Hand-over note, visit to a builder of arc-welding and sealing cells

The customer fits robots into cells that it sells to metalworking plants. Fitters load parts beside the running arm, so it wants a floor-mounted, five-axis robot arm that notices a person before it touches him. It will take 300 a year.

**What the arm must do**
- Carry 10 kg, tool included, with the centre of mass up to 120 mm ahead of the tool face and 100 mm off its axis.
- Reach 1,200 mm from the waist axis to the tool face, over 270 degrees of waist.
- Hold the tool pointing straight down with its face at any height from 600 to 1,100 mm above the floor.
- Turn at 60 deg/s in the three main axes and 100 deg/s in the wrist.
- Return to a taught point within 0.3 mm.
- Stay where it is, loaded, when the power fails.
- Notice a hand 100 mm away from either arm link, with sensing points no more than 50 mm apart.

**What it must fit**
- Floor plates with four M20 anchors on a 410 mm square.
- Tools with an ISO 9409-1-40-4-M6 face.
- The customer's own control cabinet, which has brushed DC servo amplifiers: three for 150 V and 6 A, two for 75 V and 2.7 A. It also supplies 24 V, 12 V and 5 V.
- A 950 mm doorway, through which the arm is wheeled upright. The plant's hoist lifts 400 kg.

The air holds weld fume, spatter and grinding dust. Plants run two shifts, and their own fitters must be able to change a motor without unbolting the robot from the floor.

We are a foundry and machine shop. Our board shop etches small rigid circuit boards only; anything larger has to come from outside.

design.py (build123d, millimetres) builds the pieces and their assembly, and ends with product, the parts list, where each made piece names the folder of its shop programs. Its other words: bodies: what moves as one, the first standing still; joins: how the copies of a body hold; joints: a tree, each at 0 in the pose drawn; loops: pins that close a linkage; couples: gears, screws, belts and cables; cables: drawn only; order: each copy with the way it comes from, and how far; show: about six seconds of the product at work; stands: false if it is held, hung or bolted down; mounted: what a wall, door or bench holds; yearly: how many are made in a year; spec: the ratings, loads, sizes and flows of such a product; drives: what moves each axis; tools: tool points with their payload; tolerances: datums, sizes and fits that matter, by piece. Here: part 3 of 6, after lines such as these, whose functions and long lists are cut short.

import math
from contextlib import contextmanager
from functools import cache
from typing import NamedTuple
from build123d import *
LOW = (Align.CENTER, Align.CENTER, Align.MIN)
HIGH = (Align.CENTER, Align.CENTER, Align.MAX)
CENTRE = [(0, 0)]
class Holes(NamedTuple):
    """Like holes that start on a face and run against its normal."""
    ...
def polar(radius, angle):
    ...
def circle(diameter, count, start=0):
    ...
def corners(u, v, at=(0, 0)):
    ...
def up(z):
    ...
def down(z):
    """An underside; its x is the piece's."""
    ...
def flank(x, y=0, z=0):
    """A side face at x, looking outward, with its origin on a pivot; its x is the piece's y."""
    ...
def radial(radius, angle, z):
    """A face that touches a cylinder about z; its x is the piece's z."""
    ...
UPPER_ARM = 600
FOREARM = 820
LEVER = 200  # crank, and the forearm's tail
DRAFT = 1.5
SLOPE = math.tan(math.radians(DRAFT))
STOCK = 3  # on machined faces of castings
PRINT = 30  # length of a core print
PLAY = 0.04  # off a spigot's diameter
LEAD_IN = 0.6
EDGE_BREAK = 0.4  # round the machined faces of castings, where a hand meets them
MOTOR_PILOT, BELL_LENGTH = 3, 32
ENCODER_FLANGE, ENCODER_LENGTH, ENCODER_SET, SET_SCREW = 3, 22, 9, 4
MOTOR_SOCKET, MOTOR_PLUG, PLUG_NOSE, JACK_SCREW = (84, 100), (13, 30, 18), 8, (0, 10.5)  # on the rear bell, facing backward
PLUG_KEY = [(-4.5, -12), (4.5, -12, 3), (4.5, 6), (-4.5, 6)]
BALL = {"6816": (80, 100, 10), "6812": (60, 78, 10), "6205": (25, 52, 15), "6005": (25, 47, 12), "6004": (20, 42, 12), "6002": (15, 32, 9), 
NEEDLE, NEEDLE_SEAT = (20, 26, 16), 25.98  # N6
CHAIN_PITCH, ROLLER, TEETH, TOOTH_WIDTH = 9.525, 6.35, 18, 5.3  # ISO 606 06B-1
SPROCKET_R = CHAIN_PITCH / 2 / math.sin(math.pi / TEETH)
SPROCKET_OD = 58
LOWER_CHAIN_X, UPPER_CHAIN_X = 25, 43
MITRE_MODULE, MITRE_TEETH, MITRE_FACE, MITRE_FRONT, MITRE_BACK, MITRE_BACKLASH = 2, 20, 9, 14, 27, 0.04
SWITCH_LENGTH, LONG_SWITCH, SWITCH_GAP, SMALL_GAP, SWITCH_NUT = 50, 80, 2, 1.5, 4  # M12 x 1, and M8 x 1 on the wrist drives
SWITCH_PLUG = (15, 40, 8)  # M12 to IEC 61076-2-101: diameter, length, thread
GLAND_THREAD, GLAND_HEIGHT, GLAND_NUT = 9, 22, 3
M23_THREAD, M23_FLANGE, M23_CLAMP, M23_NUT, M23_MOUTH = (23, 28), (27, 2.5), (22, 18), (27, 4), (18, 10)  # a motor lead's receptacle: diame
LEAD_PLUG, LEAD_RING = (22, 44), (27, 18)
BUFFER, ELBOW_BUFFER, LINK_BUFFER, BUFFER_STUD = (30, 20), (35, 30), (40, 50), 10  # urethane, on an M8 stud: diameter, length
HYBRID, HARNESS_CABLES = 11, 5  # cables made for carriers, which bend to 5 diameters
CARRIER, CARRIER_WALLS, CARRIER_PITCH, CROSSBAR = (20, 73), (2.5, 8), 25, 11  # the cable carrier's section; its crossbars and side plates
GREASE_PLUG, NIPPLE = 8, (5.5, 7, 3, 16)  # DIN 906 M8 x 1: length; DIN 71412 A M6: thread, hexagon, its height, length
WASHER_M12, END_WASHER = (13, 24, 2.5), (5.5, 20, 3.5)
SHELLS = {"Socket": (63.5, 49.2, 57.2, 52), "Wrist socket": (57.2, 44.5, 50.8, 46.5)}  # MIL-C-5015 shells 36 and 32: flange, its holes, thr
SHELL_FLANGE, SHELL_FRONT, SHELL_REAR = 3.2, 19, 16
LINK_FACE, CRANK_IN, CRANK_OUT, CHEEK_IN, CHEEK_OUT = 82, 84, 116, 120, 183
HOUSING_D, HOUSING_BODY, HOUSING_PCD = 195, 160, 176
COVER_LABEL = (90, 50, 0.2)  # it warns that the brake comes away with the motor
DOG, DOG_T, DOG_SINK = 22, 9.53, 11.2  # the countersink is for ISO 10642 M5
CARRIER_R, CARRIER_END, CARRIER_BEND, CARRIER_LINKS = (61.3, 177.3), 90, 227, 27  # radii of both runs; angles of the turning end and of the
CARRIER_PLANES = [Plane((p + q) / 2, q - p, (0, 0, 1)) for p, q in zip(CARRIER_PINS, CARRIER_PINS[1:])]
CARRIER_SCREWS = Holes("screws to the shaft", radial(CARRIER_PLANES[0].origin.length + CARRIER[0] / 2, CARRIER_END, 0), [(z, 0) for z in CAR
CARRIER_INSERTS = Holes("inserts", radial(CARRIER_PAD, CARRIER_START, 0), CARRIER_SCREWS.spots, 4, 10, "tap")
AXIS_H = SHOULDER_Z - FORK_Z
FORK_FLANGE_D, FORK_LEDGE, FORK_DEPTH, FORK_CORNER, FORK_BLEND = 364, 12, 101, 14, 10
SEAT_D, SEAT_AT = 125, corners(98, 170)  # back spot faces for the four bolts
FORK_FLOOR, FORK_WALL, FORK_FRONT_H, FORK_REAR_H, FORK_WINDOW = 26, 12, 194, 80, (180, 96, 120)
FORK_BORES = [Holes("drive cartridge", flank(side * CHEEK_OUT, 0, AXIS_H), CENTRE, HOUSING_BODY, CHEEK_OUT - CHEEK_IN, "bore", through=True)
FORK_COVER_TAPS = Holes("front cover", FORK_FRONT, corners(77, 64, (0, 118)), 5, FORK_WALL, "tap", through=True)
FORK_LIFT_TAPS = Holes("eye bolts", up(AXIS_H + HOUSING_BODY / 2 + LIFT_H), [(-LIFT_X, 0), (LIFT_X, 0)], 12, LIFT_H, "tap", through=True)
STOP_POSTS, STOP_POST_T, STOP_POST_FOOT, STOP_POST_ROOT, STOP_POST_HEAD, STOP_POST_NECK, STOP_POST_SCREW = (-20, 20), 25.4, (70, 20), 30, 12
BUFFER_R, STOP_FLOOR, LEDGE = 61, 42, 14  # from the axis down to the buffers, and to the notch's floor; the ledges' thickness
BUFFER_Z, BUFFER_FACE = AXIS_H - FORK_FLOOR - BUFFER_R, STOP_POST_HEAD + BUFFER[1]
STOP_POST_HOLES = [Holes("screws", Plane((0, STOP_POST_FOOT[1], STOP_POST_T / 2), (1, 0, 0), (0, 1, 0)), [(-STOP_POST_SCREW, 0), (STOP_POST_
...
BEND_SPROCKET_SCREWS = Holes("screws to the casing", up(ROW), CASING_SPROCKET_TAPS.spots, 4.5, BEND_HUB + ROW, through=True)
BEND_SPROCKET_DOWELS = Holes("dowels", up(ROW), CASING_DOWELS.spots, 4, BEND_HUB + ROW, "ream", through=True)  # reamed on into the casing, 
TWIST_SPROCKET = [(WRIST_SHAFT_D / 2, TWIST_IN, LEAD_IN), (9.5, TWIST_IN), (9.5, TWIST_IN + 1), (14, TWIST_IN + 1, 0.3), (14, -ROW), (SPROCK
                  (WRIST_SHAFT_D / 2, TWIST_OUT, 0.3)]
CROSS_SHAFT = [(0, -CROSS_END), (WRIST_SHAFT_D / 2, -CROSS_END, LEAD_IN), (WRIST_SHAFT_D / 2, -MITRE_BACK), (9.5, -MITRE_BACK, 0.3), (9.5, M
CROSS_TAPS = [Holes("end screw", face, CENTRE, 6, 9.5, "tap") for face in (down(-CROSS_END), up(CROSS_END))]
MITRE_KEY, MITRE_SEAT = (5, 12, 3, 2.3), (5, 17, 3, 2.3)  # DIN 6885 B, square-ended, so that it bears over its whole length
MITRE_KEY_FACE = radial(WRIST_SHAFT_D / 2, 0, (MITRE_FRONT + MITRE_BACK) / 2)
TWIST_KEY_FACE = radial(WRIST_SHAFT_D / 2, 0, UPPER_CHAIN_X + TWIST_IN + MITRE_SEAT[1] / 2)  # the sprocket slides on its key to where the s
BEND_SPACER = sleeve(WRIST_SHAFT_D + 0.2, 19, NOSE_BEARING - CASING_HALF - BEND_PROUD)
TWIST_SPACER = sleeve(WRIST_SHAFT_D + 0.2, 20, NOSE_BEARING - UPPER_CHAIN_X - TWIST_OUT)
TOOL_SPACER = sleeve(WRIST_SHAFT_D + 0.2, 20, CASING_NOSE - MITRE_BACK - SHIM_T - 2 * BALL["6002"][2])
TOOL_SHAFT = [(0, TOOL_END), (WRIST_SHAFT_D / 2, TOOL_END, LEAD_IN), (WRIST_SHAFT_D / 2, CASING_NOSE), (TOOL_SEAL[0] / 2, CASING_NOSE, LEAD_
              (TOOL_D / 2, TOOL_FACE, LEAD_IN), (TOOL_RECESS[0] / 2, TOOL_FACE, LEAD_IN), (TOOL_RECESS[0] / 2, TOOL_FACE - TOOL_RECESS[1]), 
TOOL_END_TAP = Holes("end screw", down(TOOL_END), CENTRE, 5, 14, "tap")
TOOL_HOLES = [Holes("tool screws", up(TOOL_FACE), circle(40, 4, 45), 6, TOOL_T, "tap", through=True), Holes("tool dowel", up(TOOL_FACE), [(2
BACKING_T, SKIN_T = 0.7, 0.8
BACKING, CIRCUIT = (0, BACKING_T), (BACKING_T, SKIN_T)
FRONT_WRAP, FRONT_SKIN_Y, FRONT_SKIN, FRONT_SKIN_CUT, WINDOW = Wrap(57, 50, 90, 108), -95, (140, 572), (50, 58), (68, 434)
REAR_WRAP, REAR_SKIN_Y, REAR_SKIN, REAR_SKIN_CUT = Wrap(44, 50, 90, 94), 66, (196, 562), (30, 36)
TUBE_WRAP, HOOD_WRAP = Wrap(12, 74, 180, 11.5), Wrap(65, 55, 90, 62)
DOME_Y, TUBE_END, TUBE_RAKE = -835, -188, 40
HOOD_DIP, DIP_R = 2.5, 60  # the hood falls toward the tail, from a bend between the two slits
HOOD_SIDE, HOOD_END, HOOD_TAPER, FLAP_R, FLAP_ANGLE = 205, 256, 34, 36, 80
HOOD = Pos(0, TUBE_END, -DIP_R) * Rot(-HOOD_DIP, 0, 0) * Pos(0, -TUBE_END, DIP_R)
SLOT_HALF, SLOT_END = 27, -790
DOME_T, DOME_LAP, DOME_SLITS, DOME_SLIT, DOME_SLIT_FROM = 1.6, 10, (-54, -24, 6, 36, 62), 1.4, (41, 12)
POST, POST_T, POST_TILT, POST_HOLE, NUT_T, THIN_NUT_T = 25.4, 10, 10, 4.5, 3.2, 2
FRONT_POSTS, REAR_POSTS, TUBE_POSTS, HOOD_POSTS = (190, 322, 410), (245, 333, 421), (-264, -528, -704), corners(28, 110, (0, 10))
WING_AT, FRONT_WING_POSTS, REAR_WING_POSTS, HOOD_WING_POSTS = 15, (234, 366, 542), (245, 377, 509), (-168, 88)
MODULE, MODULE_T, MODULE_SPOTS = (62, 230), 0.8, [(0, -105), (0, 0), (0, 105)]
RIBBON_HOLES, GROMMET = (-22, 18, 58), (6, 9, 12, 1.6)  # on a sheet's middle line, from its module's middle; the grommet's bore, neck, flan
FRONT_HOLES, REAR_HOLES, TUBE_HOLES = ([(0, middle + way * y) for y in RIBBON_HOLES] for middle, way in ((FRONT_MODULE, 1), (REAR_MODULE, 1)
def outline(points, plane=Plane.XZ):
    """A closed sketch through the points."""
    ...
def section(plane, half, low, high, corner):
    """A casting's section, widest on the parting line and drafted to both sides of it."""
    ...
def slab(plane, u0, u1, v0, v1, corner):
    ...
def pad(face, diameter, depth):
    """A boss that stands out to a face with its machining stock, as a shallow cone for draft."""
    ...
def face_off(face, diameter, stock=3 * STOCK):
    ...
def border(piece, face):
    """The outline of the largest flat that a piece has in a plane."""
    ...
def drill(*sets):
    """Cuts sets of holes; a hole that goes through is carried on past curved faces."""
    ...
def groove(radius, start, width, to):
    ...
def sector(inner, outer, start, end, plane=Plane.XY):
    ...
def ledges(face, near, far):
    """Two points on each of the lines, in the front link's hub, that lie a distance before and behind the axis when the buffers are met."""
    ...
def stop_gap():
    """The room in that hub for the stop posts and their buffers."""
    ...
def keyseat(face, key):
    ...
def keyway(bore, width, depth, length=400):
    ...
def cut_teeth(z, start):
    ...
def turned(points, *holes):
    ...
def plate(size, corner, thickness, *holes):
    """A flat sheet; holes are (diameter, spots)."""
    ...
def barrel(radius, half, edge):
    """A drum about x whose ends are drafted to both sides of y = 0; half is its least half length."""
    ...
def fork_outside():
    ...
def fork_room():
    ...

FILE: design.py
def make_shoulder_fork():
    with BuildPart() as fork:
        add(fork_outside())
        add(fork_room(), mode=Mode.SUBTRACT)
        face_off(down(0), 2 * FORK_FLANGE_D)
        for side in (-1, 1):
            face_off(flank(side * CHEEK_OUT, 0, AXIS_H), 1.2 * HOUSING_D)
        for spot in SEAT_AT:
            face_off(Plane((*spot, FORK_LEDGE)), SEAT_D)
        face_off(FORK_LIFT_TAPS.face, 2 * CHEEK_OUT)
        for face in (down(0), *[bore.face for bore in FORK_BORES]):
            chamfer(border(fork, face).edges(), EDGE_BREAK)
        seat_edges = fork.edges().filter_by(GeomType.CIRCLE).filter_by_position(Axis.Z, FORK_LEDGE - 0.01, FORK_LEDGE + 0.01)
        chamfer(seat_edges.filter_by(lambda edge: edge.radius > SEAT_D), EDGE_BREAK)
        drill(*FORK_HOLES)
        keyseat(FORK_SLOT_FACE, FORK_SLOT)
    return fork.part


PANEL_HOLES = [(5.5, FORK_COVER_TAPS.spots), (4.5, [CLIP_AT])]


def make_front_cover():
    with BuildPart() as cover:
        w, (low, high) = PANEL_W / 2, PANEL_Z
        extrude(outline([(-w, low, -PANEL_CORNER), (w, low, -PANEL_CORNER), (w, high, -3), (-w, high, -3)], Plane.XY), PANEL_T)
        drill(*[Holes("screws", up(PANEL_T), spots, d, PANEL_T, through=True) for d, spots in PANEL_HOLES])
    return cover.part


def on_tab(along, out):
    """A point of a switch bracket's section, from the switch's axis along the tab, and from the shoulder axis outward."""
    (a, b), (c, d) = polar(along, SWITCH_LEAN), polar(out, SWITCH_LEAN - 90)
    return a + c, b + d + AXIS_H - FORK_FLOOR


def tab_root(y, out):
    """Where a face of the tab meets a face of the web."""
    return on_tab((y - on_tab(0, out)[0]) / math.cos(math.radians(SWITCH_LEAN)), out)


BRACKET_SWITCHES = Holes("switches", Plane((0, *on_tab(0, BRACKET_R)), (1, 0, 0), (0, *polar(1, 90 + SWITCH_LEAN))), [(-BRACKET_SPAN / 2, 0), (BRACKET_SPAN / 2, 0)], 12.5, BRACKET_T, through=True)
BRACKET_SCREWS = Holes("screws", up(BRACKET_T), [(x, BRACKET_SCREW) for x, _ in BRACKET_SWITCHES.spots], 6.6, BRACKET_T, through=True)


def make_switch_bracket():
    """Its origin is on the fork's floor, under the shoulder axis."""
    y, t, r = BRACKET_Y, BRACKET_T, BRACKET_R
    with BuildPart() as bracket:
        extrude(outline([(BRACKET_TOE, 0), (y + t, 0, -2 * t), (*tab_root(y + t, r + t), -t), on_tab(BRACKET_TIP, r + t), on_tab(BRACKET_TIP, r), (*tab_root(y, r), -2 * t), (y, t, -t), (BRACKET_TOE, t)], Plane.YZ), BRACKET_W / 2, both=True)
        drill(BRACKET_SWITCHES, BRACKET_SCREWS)
    return bracket.part


def stop_post_flat(sole=0):
    (toe, thick), top = STOP_POST_FOOT, BUFFER_Z + BUFFER[0] / 2 + 1
    half = [(toe, sole), (toe, thick), (STOP_POST_ROOT, thick, -10), (STOP_POST_HEAD, STOP_POST_NECK), (STOP_POST_HEAD, top)]
    return outline(half + [(-u, *rest) for u, *rest in half[::-1]], Plane.XY)


def make_stop_post():
    with BuildPart() as post:
        extrude(stop_post_flat(), STOP_POST_T)
        drill(*STOP_POST_HOLES)
    return post.part


def elbow_post_flat(sole=0):
    (toe, thick), edge, (rear, front) = ELBOW_POST_FOOT, ELBOW_BUFFER[0] / 2 + 1, ELBOW_SEATS
    head = [tuple(seat.from_local_coords(point))[:2] for seat, point in ((rear, (edge, 0, -12)), (rear, (edge, 0, 0)), (rear, (-edge - 2, 0, 0)), (front, (-edge, 0, -12)), (front, (-edge, 0, 0)))]
    heel = front.origin + front.x_dir * ((thick - front.origin.Y) / front.x_dir.Y)
    return outline([(-toe, sole), (toe, sole), (toe, thick), (ELBOW_POST_ROOT, thick, -12), (ELBOW_POST_ROOT, 60, -20), *head, (heel.X, thick, -16), (-toe, thick)], Plane.XY)


def make_elbow_stop_post():
    with BuildPart() as post:
        extrude(elbow_post_flat(), STOP_POST_T)
        drill(ELBOW_POST_SCREWS, *ELBOW_BUFFER_TAPS)
    return post.part


def make_switch_dog():
    with BuildPart() as dog:
        add(plate((DOG, DOG), 2, DOG_T))
        with Locations(up(DOG_T)):
            CounterSinkHole(5.5 / 2, DOG_SINK / 2, counter_sink_angle=90)
    return dog.part


def make_shoulder_cam():
    """A strip, rolled to the hub."""
    with BuildPart() as cam:
        extrude(sector(HUB_R, CAM_R, *CAMS["shoulder"]), DOG)
        for h in CAM_HOLES:
            with Locations(h.face):
                CounterSinkHole(h.d / 2, DOG_SINK / 2, 2 * DOG_T, counter_sink_angle=90)
    return cam.part


def crank_notch():
    """From the stop face round to the underside of the neck."""
    far, neck = 2 * HUB_R, CRANK_BAR / 2
    with BuildSketch() as notch:
        add(outline([(0, 0), polar(far, CRANK_STOP_FACE), (-far, -far), (LEVER / 2, -far), (LEVER / 2, -neck), (0, -neck)], Plane.XY))
        Circle(STOP_FLOOR, mode=Mode.SUBTRACT)
    return notch.sketch


@cache
def crank_outside(side):
    """The crank has the notch for the elbow's buffers, and the follower the lobe that its switches read."""
    with BuildPart() as body:
        with BuildSketch(up(-STOCK)) as plan:
            grow = SLOPE * STOCK
            Circle(HUB_R + grow)
            with Locations((LEVER, 0)):
                Circle(CRANK_END_R + grow)
            Rectangle(LEVER, CRANK_BAR, align=(Align.MIN, Align.CENTER))
            fillet(plan.vertices().filter_by_position(Axis.Y, -CRANK_BAR, CRANK_BAR).filter_by(lambda v: abs(v.Y) > 1), CRANK_FILLET)
            if side > 0:
                add(outline([(0, 0), polar(HUB_R - 1, CRANK_STOP_FACE - 38), (*polar(CAM_R, CRANK_STOP_FACE - 12), -20), polar(CAM_R, CRANK_STOP_FACE)], Plane.XY))
                add(crank_notch(), mode=Mode.SUBTRACT)
                fillet(plan.vertices().sort_by_distance((*polar(STOP_FLOOR, CRANK_STOP_FACE), 0))[0], 5)
            else:
                add(sector(HUB_R - 1, CAM_R, -CAMS["elbow"][1], -CAMS["elbow"][0]))
        extrude(amount=CRANK_T + 2 * STOCK, taper=DRAFT)
    return body.part


def crank(side):
    with BuildPart() as arm:
        add(crank_outside(side))
        face_off(down(0), 4 * LEVER)
        face_off(up(CRANK_T), 4 * LEVER)
        for face in (down(0), up(CRANK_T)):
            chamfer(border(arm, face).edges(), EDGE_BREAK)
        drill(*crank_holes(side), *crank_dog_taps(side), tooling_holes(side))
    return arm.part


def make_crank():
    return crank(1)


def make_crank_follower():
    return crank(-1)


def make_tie_bar():
    return turned(TIE_BAR, TIE_TAP)


# ---------------------------------------------------------------- links and forearm


def ear_trim(front, rear, start):
    """What is taken off a link's top to leave its two round ears."""
    top = UPPER_ARM + 2 * EAR_R
    with BuildSketch(Plane.YZ) as trim:
        with BuildLine():
            a, b = (-EAR_R, UPPER_ARM), (EAR_R, UPPER_ARM)
            ThreePointArc(a, (0, UPPER_ARM + EAR_R), b)
            Polyline(b, (rear + 2, start), (rear + 2, top), (front - 2, top), (front - 2, start), a)
        make_face()
    return trim.sketch


def notch(floor, reach):
    """The gap between a link's ears."""
    with BuildPart() as gap:
        extrude(slab(Plane.XZ, -EAR_IN, EAR_IN, floor, UPPER_ARM + EAR_R + PRINT, 10), reach, both=True, taper=DRAFT)
    return gap.part


@cache
def front_link_outside():
    with BuildPart() as tab:
        extrude(slab(Plane.XZ.offset(REAR_Y), *HUB_TAB[:4], 3), HUB_R, taper=DRAFT)
        Cylinder(HUB_R + HUB_TAB[4], 2 * HUB_HALF, rotation=(0, 90, 0), mode=Mode.INTERSECT)
    with BuildPart() as body:
        loft([section(up(z), half, front, REAR_Y, LINK_CORNER) for z, half, front in FRONT_ROWS], ruled=True)
        extrude(ear_trim(FRONT_Y, REAR_Y, FRONT_NOTCH), 2 * FRONT_HALF, both=True, mode=Mode.SUBTRACT)
        add(barrel(HUB_R, HUB_HALF, 5))
        add(tab.part)
        for side in (-1, 1):
            add(pad(flank(side * LINK_FACE), HUB_PAD, 8))
    return body.part

@cache
def front_link_room():
    reach = PRINT - FRONT_Y
    with BuildPart() as room:
        loft([section(up(z), half, front, REAR_Y - WALL - 2 * (z > 500), 7) for z, half, front in FRONT_ROOM], ruled=True)
        add(barrel(HUB_R - 11, HUB_WALL - 2, 6))
        for face, back in zip(*[ledges(d, BUFFER_FACE, HUB_R) for d in (BUFFER_FACE, BUFFER_FACE + LEDGE)]):
            extrude(outline([*face, *back[::-1]], Plane.YZ), HUB_HALF, both=True, mode=Mode.SUBTRACT)
        add(notch(FRONT_NOTCH, reach))
        start = Plane.XZ.offset(30)
        for s in (-1, 1):
            extrude(outline([(s * RIB / 2, MOUTH_Z[0], -4), (s * MOUTH_HALF, MOUTH_Z[0], -MOUTH_CORNER), (s * MOUTH_HALF, MOUTH_Z[1], -6), (s * RIB / 2, MOUTH_Z[1], -4)][::s], start), reach - 30, taper=DRAFT)
            x, z = s * PORT_AT[0], PORT_AT[1]
            extrude(slab(Plane.XZ.offset(10), x - PORT_SIZE[0] / 2, x + PORT_SIZE[0] / 2, z - PORT_SIZE[1] / 2, z + PORT_SIZE[1] / 2, 4), reach - 10, taper=DRAFT)
    return room.part


def hub_window():
    with BuildPart() as window:
        extrude(stop_gap(), HUB_WINDOW, both=True)
    return window.part


def make_front_link():
    with BuildPart() as link:
        add(front_link_outside())
        add(front_link_room(), mode=Mode.SUBTRACT)
        add(hub_window(), mode=Mode.SUBTRACT)
        for side in (-1, 1):
            face_off(flank(side * LINK_FACE), HUB_PAD + 20)
        drill(*FRONT_LINK_HOLES, *FRONT_LINK_TAPS)
    return link.part


@cache
def rear_link_outside():
    with BuildPart() as body:
        extrude(section(Plane.XY, REAR_HALF, -REAR_DEPTH, REAR_DEPTH, LINK_CORNER), UPPER_ARM + EAR_R + 2)
        extrude(ear_trim(-REAR_DEPTH, REAR_DEPTH, REAR_NOTCH), 2 * REAR_HALF, both=True, mode=Mode.SUBTRACT)
        add(barrel(BARREL_R, REAR_HALF - 0.3, 5))
        for side in (-1, 1):
            add(pad(flank(side * PIVOT_OUT), 96, 6))
            add(pad(flank(side * PIVOT_OUT, 0, UPPER_ARM), 60, 6))
        Box(UPPER_ARM, 2 * BARREL_FLAT, 3 * UPPER_ARM, mode=Mode.INTERSECT)
    return body.part


@cache
def rear_link_room():
    inside, (wide, long, middle) = REAR_DEPTH - REAR_WALL, REAR_HATCH
    with BuildPart() as room:
        rows = [(10, BARREL_WALL - 4), (55, BARREL_WALL - 4), (85, REAR_HALF - REAR_WALL), (520, REAR_HALF - REAR_WALL), (550, EAR_IN - 3)]
        loft([section(up(z), half, -inside + 6 * (z > 520), inside - 6 * (z > 520), 7) for z, half in rows], ruled=True)
        add(barrel(BARREL_FLAT - REAR_WALL, BARREL_WALL - 1.5, 6))
        add(barrel(32, PIVOT_OUT + PRINT, 2))
        add(notch(REAR_NOTCH, REAR_DEPTH + PRINT))
        extrude(slab(Plane.XZ, -wide / 2, wide / 2, middle - long / 2, middle + long / 2, 12), -REAR_DEPTH - PRINT, taper=DRAFT)
    return room.part


def make_rear_link():
    with BuildPart() as link:
        add(rear_link_outside())
        add(rear_link_room(), mode=Mode.SUBTRACT)
        for side in (-1, 1):
            face_off(flank(side * PIVOT_OUT), 3 * UPPER_ARM)
        drill(*REAR_LINK_HOLES, REAR_HATCH_TAPS)
    return link.part


HATCH_SIZE = (REAR_HATCH[0] + 2 * HATCH_LAP - 6, REAR_HATCH[1] + HATCH_LAP)


def make_hatch():
    return plate(HATCH_SIZE, 6, HATCH_T, (4.5, HATCH_SPOTS))


def make_forearm_hatch():
    return plate((ARM_HATCH[0] + 6, ARM_HATCH[1] + 2 * HATCH_LAP), 6, HATCH_T, (4.5, ARM_HATCH_SPOTS))


@cache
def forearm_outside():
    with BuildPart() as body:
        extrude(section(Plane.XZ.offset(-LEVER - ARM_HIGH), ARM_HALF, -ARM_HIGH, ARM_HIGH, ARM_CORNER), FOREARM + LEVER + 2 * ARM_HIGH)
        for y, s in ((LEVER, 1), (-FOREARM, -1)):
            with BuildSketch(Plane.YZ):
                with BuildLine():
                    ThreePointArc((y, ARM_END_R), (y + s * ARM_END_R, 0), (y, -ARM_END_R))
                    Polyline((y, -ARM_END_R), (y - s * 40, -ARM_HIGH - 1), (y + s * 60, -ARM_HIGH - 1), (y + s * 60, ARM_HIGH + 1), (y - s * 40, ARM_HIGH + 1), (y, ARM_END_R))
                make_face()
            extrude(amount=2 * ARM_HALF, both=True, mode=Mode.SUBTRACT)
        for y, d in ARM_PADS:
            for side in (-1, 1):
                add(pad(flank(side * BOSS_FACE, y), d, BOSS_FACE - ARM_HALF + 3))
    return body.part


@cache
def forearm_room():
    half, high, reach = ARM_HALF - ARM_WALL, ARM_HIGH - ARM_WALL, ARM_HIGH + PRINT
    with BuildPart() as room:
        extrude(section(Plane.XZ.offset(-LEVER), half - 0.2, -high, high, 5), FOREARM + LEVER)
        extrude(slab(Plane.XY, -half, half, -FOREARM - reach, NOSE_GAP - FOREARM, 8), reach, both=True, taper=DRAFT)
        extrude(slab(Plane.XY, -half, half, LEVER - 20, LEVER + reach, 8), reach, taper=DRAFT)
        extrude(slab(Plane.XY, -half, half, TAIL_GAP, LEVER + reach, 8), -reach, taper=DRAFT)
        wide, long, middle = ARM_HATCH
        extrude(slab(down(1 - high), -wide / 2, wide / 2, -middle - long / 2, -middle + long / 2, 8), PRINT + ARM_WALL, taper=DRAFT)
        for side in (-1, 1):
            add(pad(Plane((side * IDLER_FACE, LEVER, 0), (0, 1, 0), (-side, 0, 0)), 34, ARM_HALF - IDLER_FACE - 3), mode=Mode.SUBTRACT)
    return room.part


def make_forearm():
    with BuildPart() as arm:
        add(forearm_outside())
        add(forearm_room(), mode=Mode.SUBTRACT)
        for y, d in ARM_PADS:
            for side in (-1, 1):
                face_off(flank(side * BOSS_FACE, y), 2 * d)
        with Locations((0, -FOREARM, 0)):
            Box(3 * BOSS_FACE, 2 * ARM_END_R, NOSE_SLOT, align=(Align.CENTER, Align.MAX, Align.CENTER), mode=Mode.SUBTRACT)
        with Locations((0, LEVER, 0)):
            Box(2 * IDLER_FACE, 44, 44, mode=Mode.SUBTRACT)
        drill(*ARM_PINS, *ARM_NOSE[-1], *ARM_NOSE[1], ARM_HATCH_TAPS, ARM_TOOLING)
        with Locations(*[h.face for h in ARM_PINS]):
            Cone(PIN_D / 2, PIN_D / 2 + LEAD_IN, LEAD_IN, align=HIGH, mode=Mode.SUBTRACT)
    return arm.part


def make_bearing_cup():
    return turned(BEARING_CUP, CUP_SCREWS)


def make_pivot_pin():
    return turned(PIVOT_PIN, *PIN_TAPS)


def make_pivot_spacer():
    return turned(PIVOT_SPACER)


# ---------------------------------------------------------------- wrist drives and wrist


def make_wrist_housing():
    with BuildPart() as housing:
        revolve(outline(WRIST_HOUSING), Axis.Z)
        groove(*WRIST_GROOVE, BALL["6005"][1] / 2 - 1)
        face_off(BOX_FACE, 2 * WRIST_L)
        drill(*WRIST_HOUSING_HOLES)
    return housing.part


def make_wrist_flange():
    return turned(WRIST_FLANGE, *WRIST_FLANGE_HOLES)


def flag_relief():
    """What the cam's lobe lacks of a full circle: two ramps, and the low arc between them."""
    end = 180 - FLAG_LOBE
    foot = end - math.degrees(math.acos(2 * FLAG_LOW / FLAG_D))
    with BuildLine() as path:
        Line(polar(FLAG_D / 2, end), polar(FLAG_LOW, foot))
        ThreePointArc(polar(FLAG_LOW, foot), (FLAG_LOW, 0), polar(FLAG_LOW, -foot))
        Line(polar(FLAG_LOW, -foot), polar(FLAG_D / 2, -end))
    return path.line


def make_sprocket_shaft():
    with BuildPart() as shaft:
        revolve(outline(SPROCKET_SHAFT), Axis.Z)
        keyseat(SPROCKET_KEY_FACE, SPROCKET_KEY)
        with BuildSketch() as relief:
            with BuildLine():
                add(flag_relief())
                x, y = polar(FLAG_D / 2, 180 - FLAG_LOBE)
                Polyline((x, y), (x, FLAG_D), (FLAG_D, FLAG_D), (FLAG_D, -FLAG_D), (x, -FLAG_D), (x, -y))
            make_face()
        extrude(relief.sketch, WRIST_FLEX_AT - CAVITY_AT, both=True, mode=Mode.SUBTRACT)
        drill(SPROCKET_SHAFT_TAPS, SPROCKET_SHAFT_END)
    return shaft.part


def make_bearing_spacer():
    return turned(BEARING_SPACER)


def make_drive_sprocket():
    with BuildPart() as sprocket:
        revolve(outline(DRIVE_SPROCKET), Axis.Z)
        cut_teeth(0, 90)
        keyway(BALL["6004"][0], SPROCKET_KEY[0], SPROCKET_KEY[3])
    return sprocket.part


def make_double_sprocket():
    with BuildPart() as sprocket:
        revolve(outline(IDLER), Axis.Z)
        groove(*IDLER_GROOVE, SPROCKET_OD)
        cut_teeth(LOWER_CHAIN_X, 0)
        cut_teeth(UPPER_CHAIN_X, 90)
    return sprocket.part


def make_bend_sprocket():
    with BuildPart() as sprocket:
        revolve(outline(BEND_SPROCKET), Axis.Z)
        cut_teeth(0, 90)
        drill(BEND_SPROCKET_SCREWS, BEND_SPROCKET_DOWELS)
    return sprocket.part


def make_twist_sprocket():
    with BuildPart() as sprocket:
        revolve(outline(TWIST_SPROCKET), Axis.Z)
        cut_teeth(0, 90)
        keyway(WRIST_SHAFT_D, MITRE_KEY[0], MITRE_KEY[3])
    return sprocket.part


def casing_outline():
    with BuildSketch(Plane.YZ) as side:
        with BuildLine():
            nose = (-CASING_NOSE, math.sqrt(CASING_R**2 - CASING_NOSE**2))
            crest = polar(CASING_R, 100)
            ThreePointArc(nose, polar(CASING_R, 130), crest)
            Polyline(crest, (CASING_BACK, CASING_TAIL), (CASING_BACK, 0))
            Line((-CASING_NOSE, 0), nose)
            mirror(about=Plane.XZ)
        make_face()
    return side.sketch


def make_wrist_casing():
    with BuildPart() as casing:
        extrude(casing_outline(), CASING_HALF, both=True)
        with BuildSketch(CASING_REAR):
            RectangleRounded(*POCKET, POCKET_CORNER)
        extrude(amount=-POCKET_DEPTH, mode=Mode.SUBTRACT)
        drill(*CASING_HOLES)
    return casing.part


LID_SIZE = (2 * CASING_HALF, 2 * CASING_TAIL)


def make_gear_lid():
    return plate(LID_SIZE, 4, LID_T, (3.4, CASING_LID_TAPS.spots))


def make_nose_cap():
    return turned(NOSE_CAP, NOSE_CAP_SCREWS)


def make_cross_shaft():
    with BuildPart() as shaft:
        revolve(outline(CROSS_SHAFT), Axis.Z)
        keyseat(MITRE_KEY_FACE, MITRE_SEAT)
        keyseat(TWIST_KEY_FACE, MITRE_SEAT)
        drill(*CROSS_TAPS)
    return shaft.part


def make_tool_shaft():
    with BuildPart() as shaft:
        revolve(outline(TOOL_SHAFT), Axis.Z)
        keyseat(MITRE_KEY_FACE, MITRE_SEAT)
        drill(*TOOL_HOLES, TOOL_END_TAP)
    return shaft.part


def make_bend_spacer():
    return turned(BEND_SPACER)


def make_twist_spacer():
    return turned(TWIST_SPACER)


def make_tool_spacer():
    return turned(TOOL_SPACER)


# ---------------------------------------------------------------- skin


def wrap_section(wrap, y, layer):
    """The whole section of a sheet's layer at y."""
    with BuildSketch(Plane.XZ.offset(-y)) as sketch:
        for side in (-1, 1):
            with BuildLine():
                rims = []
                for lift in (layer[1] - SKIN_T, layer[0] - SKIN_T):
                    runs = (0, wrap.flat, wrap.run(wrap.angle / 2), wrap.run(wrap.angle), wrap.half)
                    p = [(side * q.X, q.Z) for q in ((wrap.at(run, 0) * Pos(0, 0, lift)).position for run in runs)]
                    Line(p[0], p[1])
                    ThreePointArc(*p[1:4])
                    Line(p[3], p[4])
                    rims.append(p)
                Line(rims[0][0], rims[1][0])
                Line(rims[0][4], rims[1][4])
            make_face()
    return sketch.sketch


def post_spots(wrap, ys, angles=(POST_TILT,)):
    """Where the posts pass a sheet: distance round it, and y."""
    return [(side * wrap.run(a), y) for y in ys for a in angles for side in (-1, 1)]


FRONT_SPOTS, REAR_SPOTS = post_spots(FRONT_WRAP, FRONT_POSTS), post_spots(REAR_WRAP, REAR_POSTS)
TUBE_SPOTS = post_spots(TUBE_WRAP, TUBE_POSTS, (POST_TILT, 180 - POST_TILT))
FRONT_WINGS, REAR_WINGS = ([(side * (wrap.run(90) + abs(face) - wrap.radius + WING_AT), y) for y in ys for side in (-1, 1)]
                           for wrap, face, ys in ((FRONT_WRAP, FRONT_SKIN_Y, FRONT_WING_POSTS), (REAR_WRAP, REAR_SKIN_Y, REAR_WING_POSTS)))
HOOD_WINGS = post_spots(HOOD_WRAP, HOOD_WING_POSTS, (90 - POST_TILT - DRAFT,))


def pierce(wrap, spots, d=POST_HOLE):
    with Locations(*[wrap.at(*spot) for spot in spots]):
        Cylinder(d / 2, 4 * SKIN_T, mode=Mode.SUBTRACT)


def link_sheet(layer, wrap, ends, cut, spots, ribbons, window=None):
    edge = -wrap.radius - wrap.leg
    with BuildPart() as sheet:
        extrude(wrap_section(wrap, ends[0], layer), ends[1] - ends[0], dir=(0, 1, 0))
        extrude(outline([(ends[0], edge), (ends[0] + cut[1], edge), (ends[0], edge + cut[0])], Plane.YZ), 2 * wrap.half, both=True, mode=Mode.SUBTRACT)
        if window:
            with Locations((0, window[1], 0)):
                Box(2 * window[0], UPPER_ARM, 20, align=(Align.CENTER, Align.MIN, Align.CENTER), mode=Mode.SUBTRACT)
        pierce(wrap, spots)
        pierce(wrap, ribbons, GROMMET[1])
    return sheet.part


def make_front_sheet(layer=BACKING):
    return link_sheet(layer, FRONT_WRAP, FRONT_SKIN, FRONT_SKIN_CUT, FRONT_SPOTS + FRONT_WINGS, FRONT_HOLES, WINDOW)


def make_rear_sheet(layer=BACKING):
    return link_sheet(layer, REAR_WRAP, REAR_SKIN, REAR_SKIN_CUT, REAR_SPOTS + REAR_WINGS, REAR_HOLES)


def make_forearm_sheet(layer=BACKING):
    """One sheet, slit from both edges at the elbow: a tube in front of the slits, and a hood over both links behind them."""
    r, wide, edge = TUBE_WRAP.radius, HOOD_WRAP.flat + HOOD_WRAP.radius, -HOOD_WRAP.radius - HOOD_WRAP.leg
    with BuildPart() as hood:
        extrude(wrap_section(HOOD_WRAP, TUBE_END, layer), HOOD_END - TUBE_END, dir=(0, 1, 0))
        extrude(outline([(TUBE_END, edge), (HOOD_END, edge), (HOOD_END, edge + HOOD_TAPER), (HOOD_SIDE, edge + HOOD_TAPER)], Plane.YZ), 2 * wide, both=True, mode=Mode.SUBTRACT)
        for s in (-1, 1):
            extrude(outline([(s * HOOD_WRAP.flat, HOOD_END), (s * wide, HOOD_SIDE), (s * (wide + 5), HOOD_SIDE), (s * (wide + 5), HOOD_END)], Plane.XY), 3 * r, both=True, mode=Mode.SUBTRACT)
        with BuildSketch(Plane.XZ.offset(-HOOD_END)):
            with Locations((0, sum(layer) / 2)):
                Rectangle(2 * HOOD_WRAP.flat, layer[1] - layer[0])
        revolve(axis=Axis((0, HOOD_END, -FLAP_R), (-1, 0, 0)), revolution_arc=FLAP_ANGLE)
        pierce(HOOD_WRAP, HOOD_POSTS + HOOD_WINGS)
    with BuildPart() as sheet:
        extrude(wrap_section(TUBE_WRAP, DOME_Y, layer), TUBE_END - DOME_Y, dir=(0, 1, 0))
        extrude(outline([(TUBE_END - TUBE_RAKE, -2 * r), (TUBE_END - TUBE_RAKE, -3 * r), (TUBE_END, -3 * r), (TUBE_END, -r)], Plane.YZ), 2 * r, both=True, mode=Mode.SUBTRACT)
        with Locations((0, SLOT_END, 0)):
            Box(2 * SLOT_HALF, 2 * r, 6 * r, align=(Align.CENTER, Align.MAX, Align.CENTER), mode=Mode.SUBTRACT)
        pierce(TUBE_WRAP, TUBE_SPOTS)
        pierce(TUBE_WRAP, TUBE_HOLES, GROMMET[1])
        with BuildSketch(Plane.XZ.offset(-TUBE_END)):
            with Locations((0, sum(layer) / 2)):
                Rectangle(2 * TUBE_WRAP.flat, layer[1] - layer[0])
        revolve(axis=Axis((0, TUBE_END, -DIP_R), (-1, 0, 0)), revolution_arc=HOOD_DIP)
        add(HOOD * hood.part)
    return sheet.part


DOME_R, DOME_INNER = TUBE_WRAP.radius + SKIN_T, TUBE_WRAP.radius - 0.05 - DOME_T
DOME_EDGE = Plane((SLOT_HALF - TUBE_WRAP.flat, 0, 0), z_dir=(1, 0, -SLOPE / 2))


def on_dome(out, round_):
    """The dome's outer face: degrees out from the forearm's axis, and round it from the horizontal."""
    return Rot(0, 0, round_) * Rot(0, out, 0) * Pos(0, 0, DOME_R)


def make_dome_half():
    """The sheet's slit and joined end, as a moulded shell that laps inside the tube; z runs forward"""
    lap, inner, lean = TUBE_WRAP.radius - 0.05, DOME_INNER, DOME_LAP * SLOPE / 2
    with BuildPart() as dome:
        with BuildSketch(Plane.XZ):
            with BuildLine():
                ThreePointArc((DOME_R, 0), polar(DOME_R, 45), (0, DOME_R))
                ThreePointArc((0, inner), polar(inner, 45), (inner, 0))
                Polyline((inner, 0), (inner + lean, -DOME_LAP), (lap - lean, -DOME_LAP), (lap, 0), (DOME_R, 0))
                Line((0, DOME_R), (0, inner))
            make_face()
        revolve(axis=Axis.Z)
        split(bisect_by=DOME_EDGE)
        with BuildSketch(up(DOME_SLIT_FROM[1])) as slits:
            with Locations(*[Rot(0, 0, angle) * Pos(DOME_SLIT_FROM[0], 0) for angle in DOME_SLITS]):
                Rectangle(DOME_R, DOME_SLIT, align=(Align.MIN, Align.CENTER))
        extrude(slits.sketch, DOME_R, taper=-DRAFT / 2, mode=Mode.SUBTRACT)
    return dome.part


def post_hole(tilt):
    """Its axis passes the middle of the foot's top."""
    return Holes("post", Plane(Pos(0, 0, POST_T) * Rot(0, tilt, 0)), CENTRE, 4, POST_T + 1, "tap", through=True)


def post_foot(tilt):
    with BuildPart() as foot:
        add(plate((POST, POST), 1, POST_T))
        drill(post_hole(tilt))
    return foot.part


def make_tilted_post_foot():
    return post_foot(POST_TILT)


def make_upright_post_foot():
    return post_foot(0)


def make_skin_module():
    return plate(MODULE, 3, MODULE_T, (POST_HOLE, MODULE_SPOTS))


# ---------------------------------------------------------------- bought parts

CAP_HEADS = {3: (5.5, 2.5), 4: (7, 3), 5: (8.5, 4), 6: (10, 5), 8: (13, 6), 10: (16, 8), 12: (18, 10)}  # diameter, key
BUTTON_HEADS = {3: (5.7, 1.65, 2), 4: (7.6, 2.2, 2.5), 5: (9.5, 2.75, 3)}  # diameter, height, key


def hexagon(across, low, high, mode=Mode.ADD):
    with BuildSketch(up(low)) as flats:
        RegularPolygon(across / 2, 6, major_radius=False)
    extrude(flats.sketch, high - low, mode=mode)


def screw(m, length, head, top, key):
    with BuildPart() as piece:
        revolve(outline([(0, -length), (m / 2, -length, m / 10), *head, (0, top)]), Axis.Z)
        hexagon(key, top - 0.5 * m, top, Mode.SUBTRACT)
    return piece.part


def make_cap_screw(m, length):
    d, key = CAP_HEADS[m]
    return screw(m, length, [(m / 2, 0), (d / 2, 0), (d / 2, m, m / 10)], m, key)


def make_button_screw(m, length):
    d, h, key = BUTTON_HEADS[m]
    return screw(m, length, [(m / 2, 0), (d / 2, 0), (d / 2, 0.15 * h), (0.43 * d, 0.55 * h), (0.32 * d, 0.85 * h), (0.22 * d, h)], h, key)


def make_sunk_screw(length):
    return screw(5, length, [(2.5, 2.5 - DOG_SINK / 2), (DOG_SINK / 2, 0)], 0, 3)


def make_set_screw(m, length):
    with BuildPart() as piece:
        revolve(outline([(0, -length), (m / 2, -length, 0.12 * m), (m / 2, 0), (0, 0)]), Axis.Z)
        hexagon(m / 2, -m / 2, 0, Mode.SUBTRACT)
    return piece.part


def make_grease_nipple():
    thread, across, high, length = NIPPLE
    top, head = length - thread, [(3, 0), (2.45, 1.4), (2.45, 2.8), (3.25, 3.8), (3.25, 4.9), (1.6, 7.5)]
    with BuildPart() as nipple:
        revolve(outline([(0, -thread), (3, -thread, 0.6), *[(r, high + z) for r, z in head], (0, top)]), Axis.Z)
        with BuildSketch():
            RegularPolygon(across / 2, 6, major_radius=False, rotation=30)
        extrude(amount=high)
        with Locations((0, 0, top)):
            Cylinder(1, 1, mode=Mode.SUBTRACT)
            with Locations((0, 0, -0.9)):
                Sphere(0.9)  # the ball that closes it
        with Locations((0, 0, -thread)):
            Cylinder(1.25, thread + high, align=LOW, mode=Mode.SUBTRACT)
    return nipple.part


def make_buffer(d, length):
    return turned([(0, -BUFFER_STUD), (4, -BUFFER_STUD, 0.8), (4, 0), (d / 2, 0), (d / 2, length, -2), (0, length)])

@cache
def carrier():
    """Its links as they lie at waist 0, between two end brackets"""
    (deep, wide), (bar, side) = CARRIER, CARRIER_WALLS
    with BuildPart() as chain:
        for low in (0, wide - side):
            with BuildSketch(up(low)):
                with Locations(*CARRIER_PLANES):
                    SlotCenterToCenter(CARRIER_PITCH - 1, deep)
            extrude(amount=side)
        with BuildSketch(up(side)):
            for k, link in enumerate(CARRIER_PLANES):
                with Locations(link):
                    with GridLocations(0, deep - bar, 1, 2):
                        Rectangle(CROSSBAR if 0 < k < CARRIER_LINKS - 1 else 1.6 * CROSSBAR, bar)
        extrude(amount=wide - 2 * side)
        drill(CARRIER_SCREWS, CARRIER_INSERTS)
    return chain.part


def make_carrier_run(inner):
    """The inner run turns with the shaft and the outer one stays with the drum; they meet where the half circle runs outward."""
    with BuildPart() as run:
        add(carrier())
        Cylinder(math.sqrt(math.prod(CARRIER_R)) + (-0.15 if inner else 0.15), 3 * CARRIER[1], mode=Mode.INTERSECT if inner else Mode.SUBTRACT)
    return run.part


def make_grommet():
    """It lies in a sheet whose outer face is z = 0."""
    bore, neck, flange, high = (d / k for d, k in zip(GROMMET, (2, 2, 2, 1)))
    return turned([(bore, -SKIN_T - high), (flange, -SKIN_T - high, -1), (flange, -SKIN_T), (neck, -SKIN_T), (neck, 0), (flange, 0), (flange, high, -1), (bore, high)])


def make_end_washer():
    bore, outside, high = END_WASHER
    return turned([(bore / 2, 0), (outside / 2, 0), (outside / 2, high, 1), (DOG_SINK / 2, high), (bore / 2, high - (DOG_SINK - bore) / 2)])


def make_nut(m, across, height):
    with BuildPart() as nut:
        hexagon(across, 0, height)
        Hole(m / 2)
    return nut.part


def make_ring(bore, outside, height):
    return turned([(bore / 2, 0), (outside / 2, 0), (outside / 2, height), (bore / 2, height)])


def make_pin(d, length):
    return turned([(0, 0), (d / 2, 0, d / 10), (d / 2, length, d / 10), (0, length)])


def make_stud(length):
    return turned([(0, -length), (2, -length, 0.4), (2, 0, 0.4), (0, 0)])


def make_key(key, round_ends=True):
    """Of square section; it stands on the keyseat's floor."""
    with BuildPart() as piece:
        with BuildSketch():
            (SlotOverall if round_ends else Rectangle)(key[1], key[0])
        extrude(amount=key[0])
    return piece.part


def make_circlip(groove_d, thickness, width):
    """DIN 472; it lies on its groove's floor."""
    r = groove_d / 2
    with BuildPart() as clip:
        with BuildSketch():
            Circle(r)
            Circle(r - width, mode=Mode.SUBTRACT)
            Rectangle(groove_d, 0.12 * groove_d, align=(Align.MIN, Align.CENTER), mode=Mode.SUBTRACT)
            with Locations(*[polar(r - width / 2, a) for a in (-17, 17)]):
                Circle(width / 5, mode=Mode.SUBTRACT)
        extrude(amount=thickness)
    return clip.part


def make_ball_ring(size, outer):
    (d, od, b), edge = BALL[size], 0.3
    low, high = d / 2 + 0.16 * (od - d), d / 2 + 0.34 * (od - d)
    if outer:
        return turned([(high, 0), (od / 2, 0, edge), (od / 2, b, edge), (high, b), (high, b - edge), (low + 0.05, b - edge), (low + 0.05, edge), (high, edge)])
    return turned([(d / 2, 0, edge), (low, 0), (low, b), (d / 2, b, edge)])


def make_roller_ring(bearing, outer):
    d, od, b, pitch, roller = bearing
    p, h, c = pitch / 2, 0.707 * roller, b / 2
    if outer:
        return turned([(p + 0.25, 0), (od / 2, 0, 0.05 * b), (od / 2, b, 0.05 * b), (p + 0.25, b), (p + 0.25, c + h), (p + 0.25 + h, c), (p + 0.25, c - h)])
    return turned([(d / 2, 0, 0.05 * b), (p - 0.25, 0), (p - 0.25, c - h), (p, c - h), (p + h, c), (p, c + h), (p - 0.25, c + h), (p - 0.25, b), (d / 2, b, 0.05 * b)])


def make_needle_bearing():
    d, od, b = NEEDLE
    return turned([(d / 2 + 0.6, 0), (od / 2, 0, 0.5), (od / 2, b, 0.5), (d / 2 + 0.6, b), (d / 2 + 0.6, b - 1.5), (d / 2 + 0.02, b - 1.5), (d / 2 + 0.02, 1.5), (d / 2 + 0.6, 1.5)])


def make_seal(seal):
    """A lip seal; the grease lies above it."""
    r, h, w = seal[0] / 2, (seal[1] - seal[0]) / 2, seal[2]
    ring = [(0.93, 0), (1, 0.1), (1, 0.9), (0.93, 1), (0.76, 1), (0.72, 0.95), (0.72, 0.28)]
    lip = [(0.3, 0.28), (0.25, 0.42), (0.3, 0.56), (0.3, 0.76), (0.36, 0.8), (0.36, 0.88), (0.3, 0.95), (0.23, 0.95), (0, 0.72), (0.205, 0.28), (0.22, 0)]
    return turned([(r + a * h, b * w) for a, b in ring] + [(r + a * w, b * w) for a, b in lip])


def make_o_ring(bore, cord):
    with BuildPart() as ring:
        Torus((bore + cord) / 2, cord / 2)
    return ring.part


def make_circular_spline(gear):
    edge = 0.01 * gear.od
    return turned([(0.501 * gear.pitch_d, 0), (gear.od / 2, 0, edge), (gear.od / 2, gear.width, edge), (0.501 * gear.pitch_d, gear.width)], Holes("screws", up(gear.width), circle(gear.pcd, 12), gear.hole, gear.width, through=True))


def make_flexspline(gear):
    r, t, low, b = 0.4965 * gear.pitch_d, gear.wall, -gear.cup, gear.boss / 2
    return turned([(gear.bore / 2, low, 0.4), (b, low), (b, low + t / 2), (r - 4 * t, low + t / 2), (r - t / 2, low + 4 * t), (r - t / 2, -t), (r, 0), (r, gear.width), (r - 1.5 * t, gear.width), (r - 1.5 * t, low + 4.5 * t),
                   (r - 4.5 * t, low + 1.5 * t), (b, low + 1.5 * t), (b, low + gear.boss_t), (gear.bore / 2, low + gear.boss_t)], Holes("bolts", up(low + gear.boss_t), circle(gear.boss_pcd, 8), gear.boss_hole, gear.boss_t, through=True))


def make_wave_generator(gear):
    ball, mid, top = 0.07 * gear.pitch_d, 0.41 * gear.pitch_d, gear.width - 0.3
    with BuildPart() as plug:
        revolve(outline([(gear.shaft / 2, 0), (0.475 * gear.pitch_d, 0), (0.475 * gear.pitch_d, top), (mid + 0.4 * ball, top), (mid + 0.4 * ball, gear.width / 2), (mid - 0.4 * ball, gear.width / 2), (mid - 0.4 * ball, top),
                         (gear.hub / 2, top), (gear.hub / 2, gear.top), (gear.shaft / 2, gear.top, 0.4)]), Axis.Z)
        with Locations((0, 0, gear.width / 2)):
            with PolarLocations(mid, 23):
                Cylinder(0.45 * ball, ball / 2, align=LOW)
        keyway(gear.shaft, gear.key, gear.key_depth)
    return plug.part


def make_motor_case(motor):
    """Shell, magnets, end bells with their bearings, and a keyed socket."""
    r, bell, step, bore = motor.d / 2, motor.bell_d / 2, motor.length - BELL_LENGTH, 0.3 * motor.d
    front, rear = motor.journal / 2 + 0.03, motor.brake.bore / 2 + 0.03
    with BuildPart() as case:
        revolve(outline([(front, -MOTOR_PILOT), ((motor.pilot - PLAY) / 2, -MOTOR_PILOT, 0.5), ((motor.pilot - PLAY) / 2, 0), (r, 0, 1), (r, step, 3), (bell, step), (bell, motor.length, 1), (rear, motor.length), (rear, motor.length - 12),
                         (0.8 * bore, motor.length - 12), (0.8 * bore, step - 4), (bore, step - 4), (bore, 14), (front, 14)]), Axis.Z)
        extrude(slab(up(MOTOR_SOCKET[0]), bell - 5, bell + MOTOR_PLUG[0] + 2, -MOTOR_PLUG[1] / 2, MOTOR_PLUG[1] / 2, 2), MOTOR_SOCKET[1] - MOTOR_SOCKET[0])
        extrude(offset(outline(PLUG_KEY, socket_face(motor)), 0.1, kind=Kind.INTERSECTION, mode=Mode.PRIVATE), -PLUG_NOSE - 0.5, mode=Mode.SUBTRACT)
        drill(*motor_taps(motor))
    return case.part


def socket_face(motor):
    return Plane((motor.bell_d / 2 + 2 + MOTOR_PLUG[0] / 2, 0, MOTOR_SOCKET[1]))


def make_motor_plug():
    with BuildPart() as plug:
        add(plate(MOTOR_PLUG[:2], 2, MOTOR_PLUG[2]))
        extrude(outline(PLUG_KEY, Plane.XY), -PLUG_NOSE)
        drill(Holes("jack screw", up(MOTOR_PLUG[2]), [JACK_SCREW], 3.4, MOTOR_PLUG[2], through=True))
    return plug.part


def motor_taps(motor):
    return [Holes("face", down(0), circle(motor.pcd, 4, 45), motor.screw, 11, "tap"), Holes("brake", up(motor.length), circle(motor.brake.pcd, 3, 90), motor.brake_screw, 12, "tap"),
            Holes("jack screw", socket_face(motor), [JACK_SCREW], 3, 9, "tap")]


def rotor_tap(motor):
    return Holes("end screw", down(0.3 - motor.shoulder - motor.gear.top), CENTRE, motor.end_screw, 3 * motor.end_screw, "tap")


def make_motor_rotor(motor):
    """Armature, commutator and shaft, with both keys."""
    gear, brake, core, step = motor.gear, motor.brake, 0.3 * motor.d - 0.6, motor.length - BELL_LENGTH
    tip, hub_end, end = 0.3 - motor.shoulder - gear.top, motor.length + brake.hub_length + 2, motor.length + brake.length + ENCODER_LENGTH - 4
    with BuildPart() as rotor:
        revolve(outline([(0, tip), (gear.shaft / 2, tip, 0.5), (gear.shaft / 2, -motor.shoulder), (motor.journal / 2, -motor.shoulder, 0.5), (motor.journal / 2, 14.1), (core / 2, 14.1), (core / 2, 17), (core, 17, 3), (core, step - 6, 3), (core / 2, step - 6),
                         (core / 2, motor.length - 12.1), (brake.bore / 2, motor.length - 12.1), (brake.bore / 2, hub_end, 0.5), (motor.encoder_shaft / 2, hub_end), (motor.encoder_shaft / 2, end, 0.5), (0, end)]), Axis.Z)
        for part, bore, middle, length in ((gear, gear.shaft, -motor.shoulder - gear.top / 2, gear.top - 5), (brake, brake.bore, motor.length + brake.hub_length / 2 + 1, brake.hub_length - 3)):
            with Locations((0, 0, middle)):
                Box(bore / 2 + part.key_depth - 0.2, part.key, length, align=(Align.MIN, Align.CENTER, Align.CENTER))
        drill(rotor_tap(motor))
    return rotor.part


def make_brake_body(brake):
    """Coil body, armature plate and spacer sleeves, braked."""
    spots, gap = circle(brake.pcd, 3, 90), brake.disc + brake.plate
    with BuildPart() as body:
        r, bore = brake.od / 2, brake.hub / 2 + 0.5
        revolve(outline([(bore, brake.disc), (r - 0.5, brake.disc), (r - 0.5, gap), (r - 3, gap), (r - 3, gap + 0.2), (r, gap + 0.2), (r, brake.length, 0.8), (bore, brake.length)]), Axis.Z)
        with Locations(*spots):
            Cylinder(brake.sleeve / 2, gap, align=LOW)
        drill(Holes("screws", up(brake.length), spots, brake.hole, brake.length, through=True))
    return body.part


def make_brake_rotor(brake):
    with BuildPart() as rotor:
        Cylinder((brake.pcd - brake.sleeve) / 2 - 1, brake.disc, align=LOW)
        Cylinder(brake.hub / 2, brake.hub_length, align=LOW)
        Hole(brake.bore / 2)
        keyway(brake.bore, brake.key, brake.key_depth)
    return rotor.part


def make_encoder_case(motor):
    r, bore, brake = motor.encoder_d / 2, motor.encoder_shaft / 2 + 2.03, motor.brake
    with BuildPart() as case:
        revolve(outline([(bore, 0), (brake.od / 2, 0), (brake.od / 2, ENCODER_FLANGE), (r, ENCODER_FLANGE), (r, ENCODER_LENGTH, 1), (0, ENCODER_LENGTH), (0, ENCODER_LENGTH - 2), (r - 2, ENCODER_LENGTH - 2), (r - 2, 6), (bore, 6)]), Axis.Z)
        with Locations(radial(r - 1, 0, 13)):
            Box(10, 16, 7, align=LOW)
        drill(Holes("screws", up(ENCODER_FLANGE), circle(brake.pcd, 3, 90), brake.hole, ENCODER_FLANGE, through=True))
        drill(Holes("key hole for the set screw", radial(r, 180, ENCODER_SET), CENTRE, 4, 2, through=True))
    return case.part


def encoder_tap(motor):
    return Holes("set screw", radial(motor.encoder_shaft / 2 + SET_SCREW, 180, ENCODER_SET), CENTRE, 3, SET_SCREW, "tap", through=True)


def make_encoder_disc(motor):
    bore, r = motor.encoder_shaft / 2, motor.encoder_d / 2 - 4
    hub, collar = bore + 2, bore + SET_SCREW
    return turned([(bore, 1, 0.3), (hub, 1), (hub, 6.3), (collar, 6.3), (collar, 13), (r, 13), (r, 14), (hub, 14), (hub, 16), (bore, 16)], encoder_tap(motor))


def make_mitre_gear():
    """Straight teeth; the cone's apex is the origin."""
    r, m, c = MITRE_MODULE * MITRE_TEETH / 2, MITRE_MODULE, math.sqrt(0.5)
    cone, angle = r / c, math.radians(20)
    small = 1 - MITRE_FACE / cone
    involute = lambda radius: math.tan(a := math.acos(min(cone * math.cos(angle) / radius, 1))) - a
    side = []
    for height in (-1.4 * m, -0.7 * m, -0.35 * m, 0, 0.35 * m, 0.7 * m, m):
        half = (math.pi * m / 4 - MITRE_BACKLASH / 4) / cone + involute(cone) - involute(cone + height)
        side.append(((cone + height) * math.cos(half) - cone, (cone + height) * math.sin(half)))
    tooth = [Vector(r + u * c, v, r - u * c) for u, v in side + [(u, -v) for u, v in side[::-1]]]
    root = (r - 1.25 * m * c, r + 1.25 * m * c)
    with BuildPart() as gear:
        revolve(outline([(WRIST_SHAFT_D / 2, MITRE_FRONT), (MITRE_FRONT * root[0] / root[1], MITRE_FRONT), root, (15, root[1] + 1), (15, MITRE_BACK, 0.5), (WRIST_SHAFT_D / 2, MITRE_BACK, 0.3)]), Axis.Z)
        with PolarLocations(0, MITRE_TEETH, 90 / MITRE_TEETH):
            add(Solid.make_loft([Wire.make_polygon([p * f for p in tooth]) for f in (small, 1)], True))
        keyway(WRIST_SHAFT_D, MITRE_KEY[0], MITRE_KEY[3])
    return gear.part


def make_chain(centres, buckle):
    """Closed round a sprocket at the origin and one on +x, with a turnbuckle in place of five links of the run on +y."""
    run = round(centres / CHAIN_PITCH)
    half = [(centres * k / run, SPROCKET_R) for k in range(run)] + [(centres + x, y) for x, y in (polar(SPROCKET_R, 90 - 360 * k / TEETH) for k in range(TEETH // 2))]
    pins = [Vector(*p) for p in half + [(centres - x, -y) for x, y in half]]
    places = [Location((p + q) / 2, (0, 0, math.degrees(math.atan2(q.Y - p.Y, q.X - p.X)))) for p, q in zip(pins, pins[1:] + pins[:1])]
    links = []
    for inside, outside, pin, length in ((5.72, 8.53, ROLLER, 5.72), (8.63, 10.73, 0, 13.5)):
        with BuildPart() as link:
            with BuildSketch():
                SlotCenterToCenter(CHAIN_PITCH, 8.26)
            extrude(amount=outside / 2, both=True)
            Box(3 * CHAIN_PITCH, 10, inside, mode=Mode.SUBTRACT)
            with GridLocations(CHAIN_PITCH, 0, 2, 1):
                Cylinder((pin or 3.28) / 2, length)
                if pin:
                    Hole(3.36 / 2)
        links.append(link.part.solid())
    middle = round(buckle / CHAIN_PITCH) // 2 * 2 + 1
    with BuildPart() as turnbuckle:
        with Locations(Rot(0, 90, 0)):
            Cylinder(2.5, 5 * CHAIN_PITCH - 6)
            Cylinder(4.5, 2 * CHAIN_PITCH)
    kept = [links[k % 2].moved(place) for k, place in enumerate(places) if abs(k - middle) > 2]
    return Part(Compound([*kept, turnbuckle.part.solid().moved(places[middle])]).wrapped)


def make_switch(d, length=SWITCH_LENGTH):
    """An inductive switch; its sensing face is z = 0."""
    return turned([(0, -length), (d / 2, -length, 0.6), (d / 2, 0, 0.6), (0, 0)])


def make_gland():
    with BuildPart() as gland:
        hexagon(22, 0, 4)
        hexagon(22, 7, GLAND_HEIGHT - 6)
        revolve(outline([(0, -GLAND_THREAD), (10, -GLAND_THREAD, 0.8), (10, GLAND_HEIGHT, 2.5), (0, GLAND_HEIGHT)]), Axis.Z)
        Hole(6.5)
    return gland.part


def make_switch_plug():
    """Its ring is screwed over the switch's tail, which lies on z = 0."""
    d, length, thread = SWITCH_PLUG
    return turned([(0, 0), (6, 0), (6, -thread), (d / 2, -thread, 0.5), (d / 2, length - thread - 12), (4, length - thread), (0, length - thread)])


def make_receptacle():
    """Its flange lies inside the wall, on z = 0."""
    (d, length), (flange, thick), (clamp, back), (mouth, deep) = M23_THREAD, M23_FLANGE, M23_CLAMP, M23_MOUTH
    with BuildPart() as receptacle:
        revolve(outline([(HYBRID / 2, -thick - back), (clamp / 2, -thick - back, 2), (clamp / 2, -thick), (flange / 2, -thick, 0.3), (flange / 2, 0), (d / 2, 0), (d / 2, length, 0.6), (mouth / 2, length, LEAD_IN),
                         (mouth / 2, length - deep), (0, length - deep), (0, 0), (HYBRID / 2, 0)]), Axis.Z)
        with Locations((0, mouth / 2, length - deep)):
            Box(2, 2, deep, align=LOW)
    return receptacle.part


def make_lead_plug():
    """It lies on the receptacle's end, z = 0, with its keyed nose inside and its coupling ring outside."""
    (body, length), (ring, high), nose, grip = LEAD_PLUG, LEAD_RING, M23_MOUTH[0] / 2 - 0.1, M23_MOUTH[1] - 1
    end, thread = length - grip, M23_THREAD[0] / 2
    with BuildPart() as plug:
        revolve(outline([(0, -grip), (nose, -grip, LEAD_IN), (nose, 0), (thread, 0), (thread, -grip), (ring / 2, -grip, 0.6), (ring / 2, high - grip, 1), (body / 2, high - grip), (body / 2, end - 8), (HYBRID / 2 + 2, end),
                         (HYBRID / 2, end), (HYBRID / 2, high - grip), (0, high - grip)]), Axis.Z)
        with Locations((0, nose, 0)):
            Box(2.2, 2.2, grip, align=HIGH, mode=Mode.SUBTRACT)
    return plug.part


def make_socket(name, rings):
    """A keyed box receptacle, with its flange on the plate; rings: radius, count and diameter of its pins."""
    flange, holes, thread, barrel = SHELLS[name]
    mouth, floor = thread / 2 - 3.5, SHELL_FLANGE + 4
    with BuildPart() as socket:
        add(plate((flange, flange), 5, SHELL_FLANGE, (4.4, corners(holes / 2, holes / 2))))
        revolve(outline([(0, -SHELL_REAR), (barrel / 2, -SHELL_REAR, 0.5), (barrel / 2, SHELL_FLANGE), (thread / 2, SHELL_FLANGE), (thread / 2, SHELL_FRONT, 1), (mouth, SHELL_FRONT), (mouth, floor), (0, floor)]), Axis.Z)
        with Locations((0, mouth, floor)):
            Box(3, 3, SHELL_FRONT - floor, align=LOW)
        for r, count, d in rings:
            with Locations(*[(*spot, floor) for spot in circle(2 * r, count)]):
                Cylinder(d / 2, 9, align=LOW)
    return socket.part


def make_sensor_box():
    with BuildPart() as box:
        add(plate(SENSOR_BOX[:2], 4, SENSOR_BOX[2]))
        for d, spots in ((10, SENSOR_BOX_PORTS), (16, CENTRE)):
            with Locations(*[(*spot, SENSOR_BOX[2]) for spot in spots]):
                Cylinder(d / 2, 6, align=LOW)
        drill(SENSOR_BOX_HOLES)
    return box.part


SENSOR_BOX_HOLES = Holes("screws", up(SENSOR_BOX[2]), SENSOR_BOX_SCREWS, 4.5, SENSOR_BOX[2], head=(8, SENSOR_BOX[2] - SENSOR_BOX_BASE), through=True)
BOX_LEAD_OUT = Holes("sealed lead-out", flank(BOX_SIZE[0] / 2, 0, 50), CENTRE, 6.5, BOX_WALL, through=True)
BOX_LID_TAPS = Holes("lid", up(BOX_SIZE[2]), BOX_LID_SPOTS, 4, 12, "tap")


def make_switch_box():
    with BuildPart() as box:
        add(plate(BOX_SIZE[:2], 5, BOX_SIZE[2]))
        with BuildSketch(up(BOX_WALL)):
            Rectangle(BOX_SIZE[0] - 2 * BOX_WALL, BOX_SIZE[1] - 2 * BOX_WALL)
            with Locations(*BOX_LID_SPOTS):
                Circle(5.5, mode=Mode.SUBTRACT)
        extrude(amount=BOX_SIZE[2], mode=Mode.SUBTRACT)
        drill(BOX_LID_TAPS, Holes("switch", up(BOX_WALL), WRIST_SWITCH_TAP.spots, 8.5, BOX_WALL, through=True), Holes("screws", up(BOX_WALL), WRIST_BOX_TAPS.spots, 4.5, BOX_WALL, through=True))
        drill(BOX_LEAD_OUT)
    return box.part


def make_switch_box_lid():
    return plate(BOX_SIZE[:2], 5, BOX_LID, (4.5, BOX_LID_SPOTS))


def make_junction():
    """A hooded connector in the forearm's skin cable; one screw of the front cover holds it."""
    with BuildPart() as hood:
        add(plate(JUNCTION_SIZE[:2], 8, JUNCTION_SIZE[2]))
        fillet(hood.edges().group_by(Axis.Z)[-1], 6)
        with Locations(Location((0, JUNCTION_SIZE[1] / 2 - 4, JUNCTION_SIZE[2] / 2), (-90, 0, 0))):
            Cone(10, 6, 16, align=LOW)
        with Locations((0, 0, JUNCTION_SIZE[2])):
            CounterBoreHole(2.75, 5.5, JUNCTION_SIZE[2] - JUNCTION_BASE)
    return hood.part


def make_skin_plug():
    with BuildPart() as plug:
        add(plate(SKIN_PLUG[:2], 2, SKIN_PLUG[2]))
        with Locations((0, 0, SKIN_PLUG[2])):
            CounterBoreHole(2.25, 4, SKIN_PLUG[2] - 4)
            with GridLocations(20, 0, 2, 1):
                Box(5, 24, 10, mode=Mode.SUBTRACT)
    return plug.part


def make_cover_label():
    return plate(COVER_LABEL[:2], 3, COVER_LABEL[2])
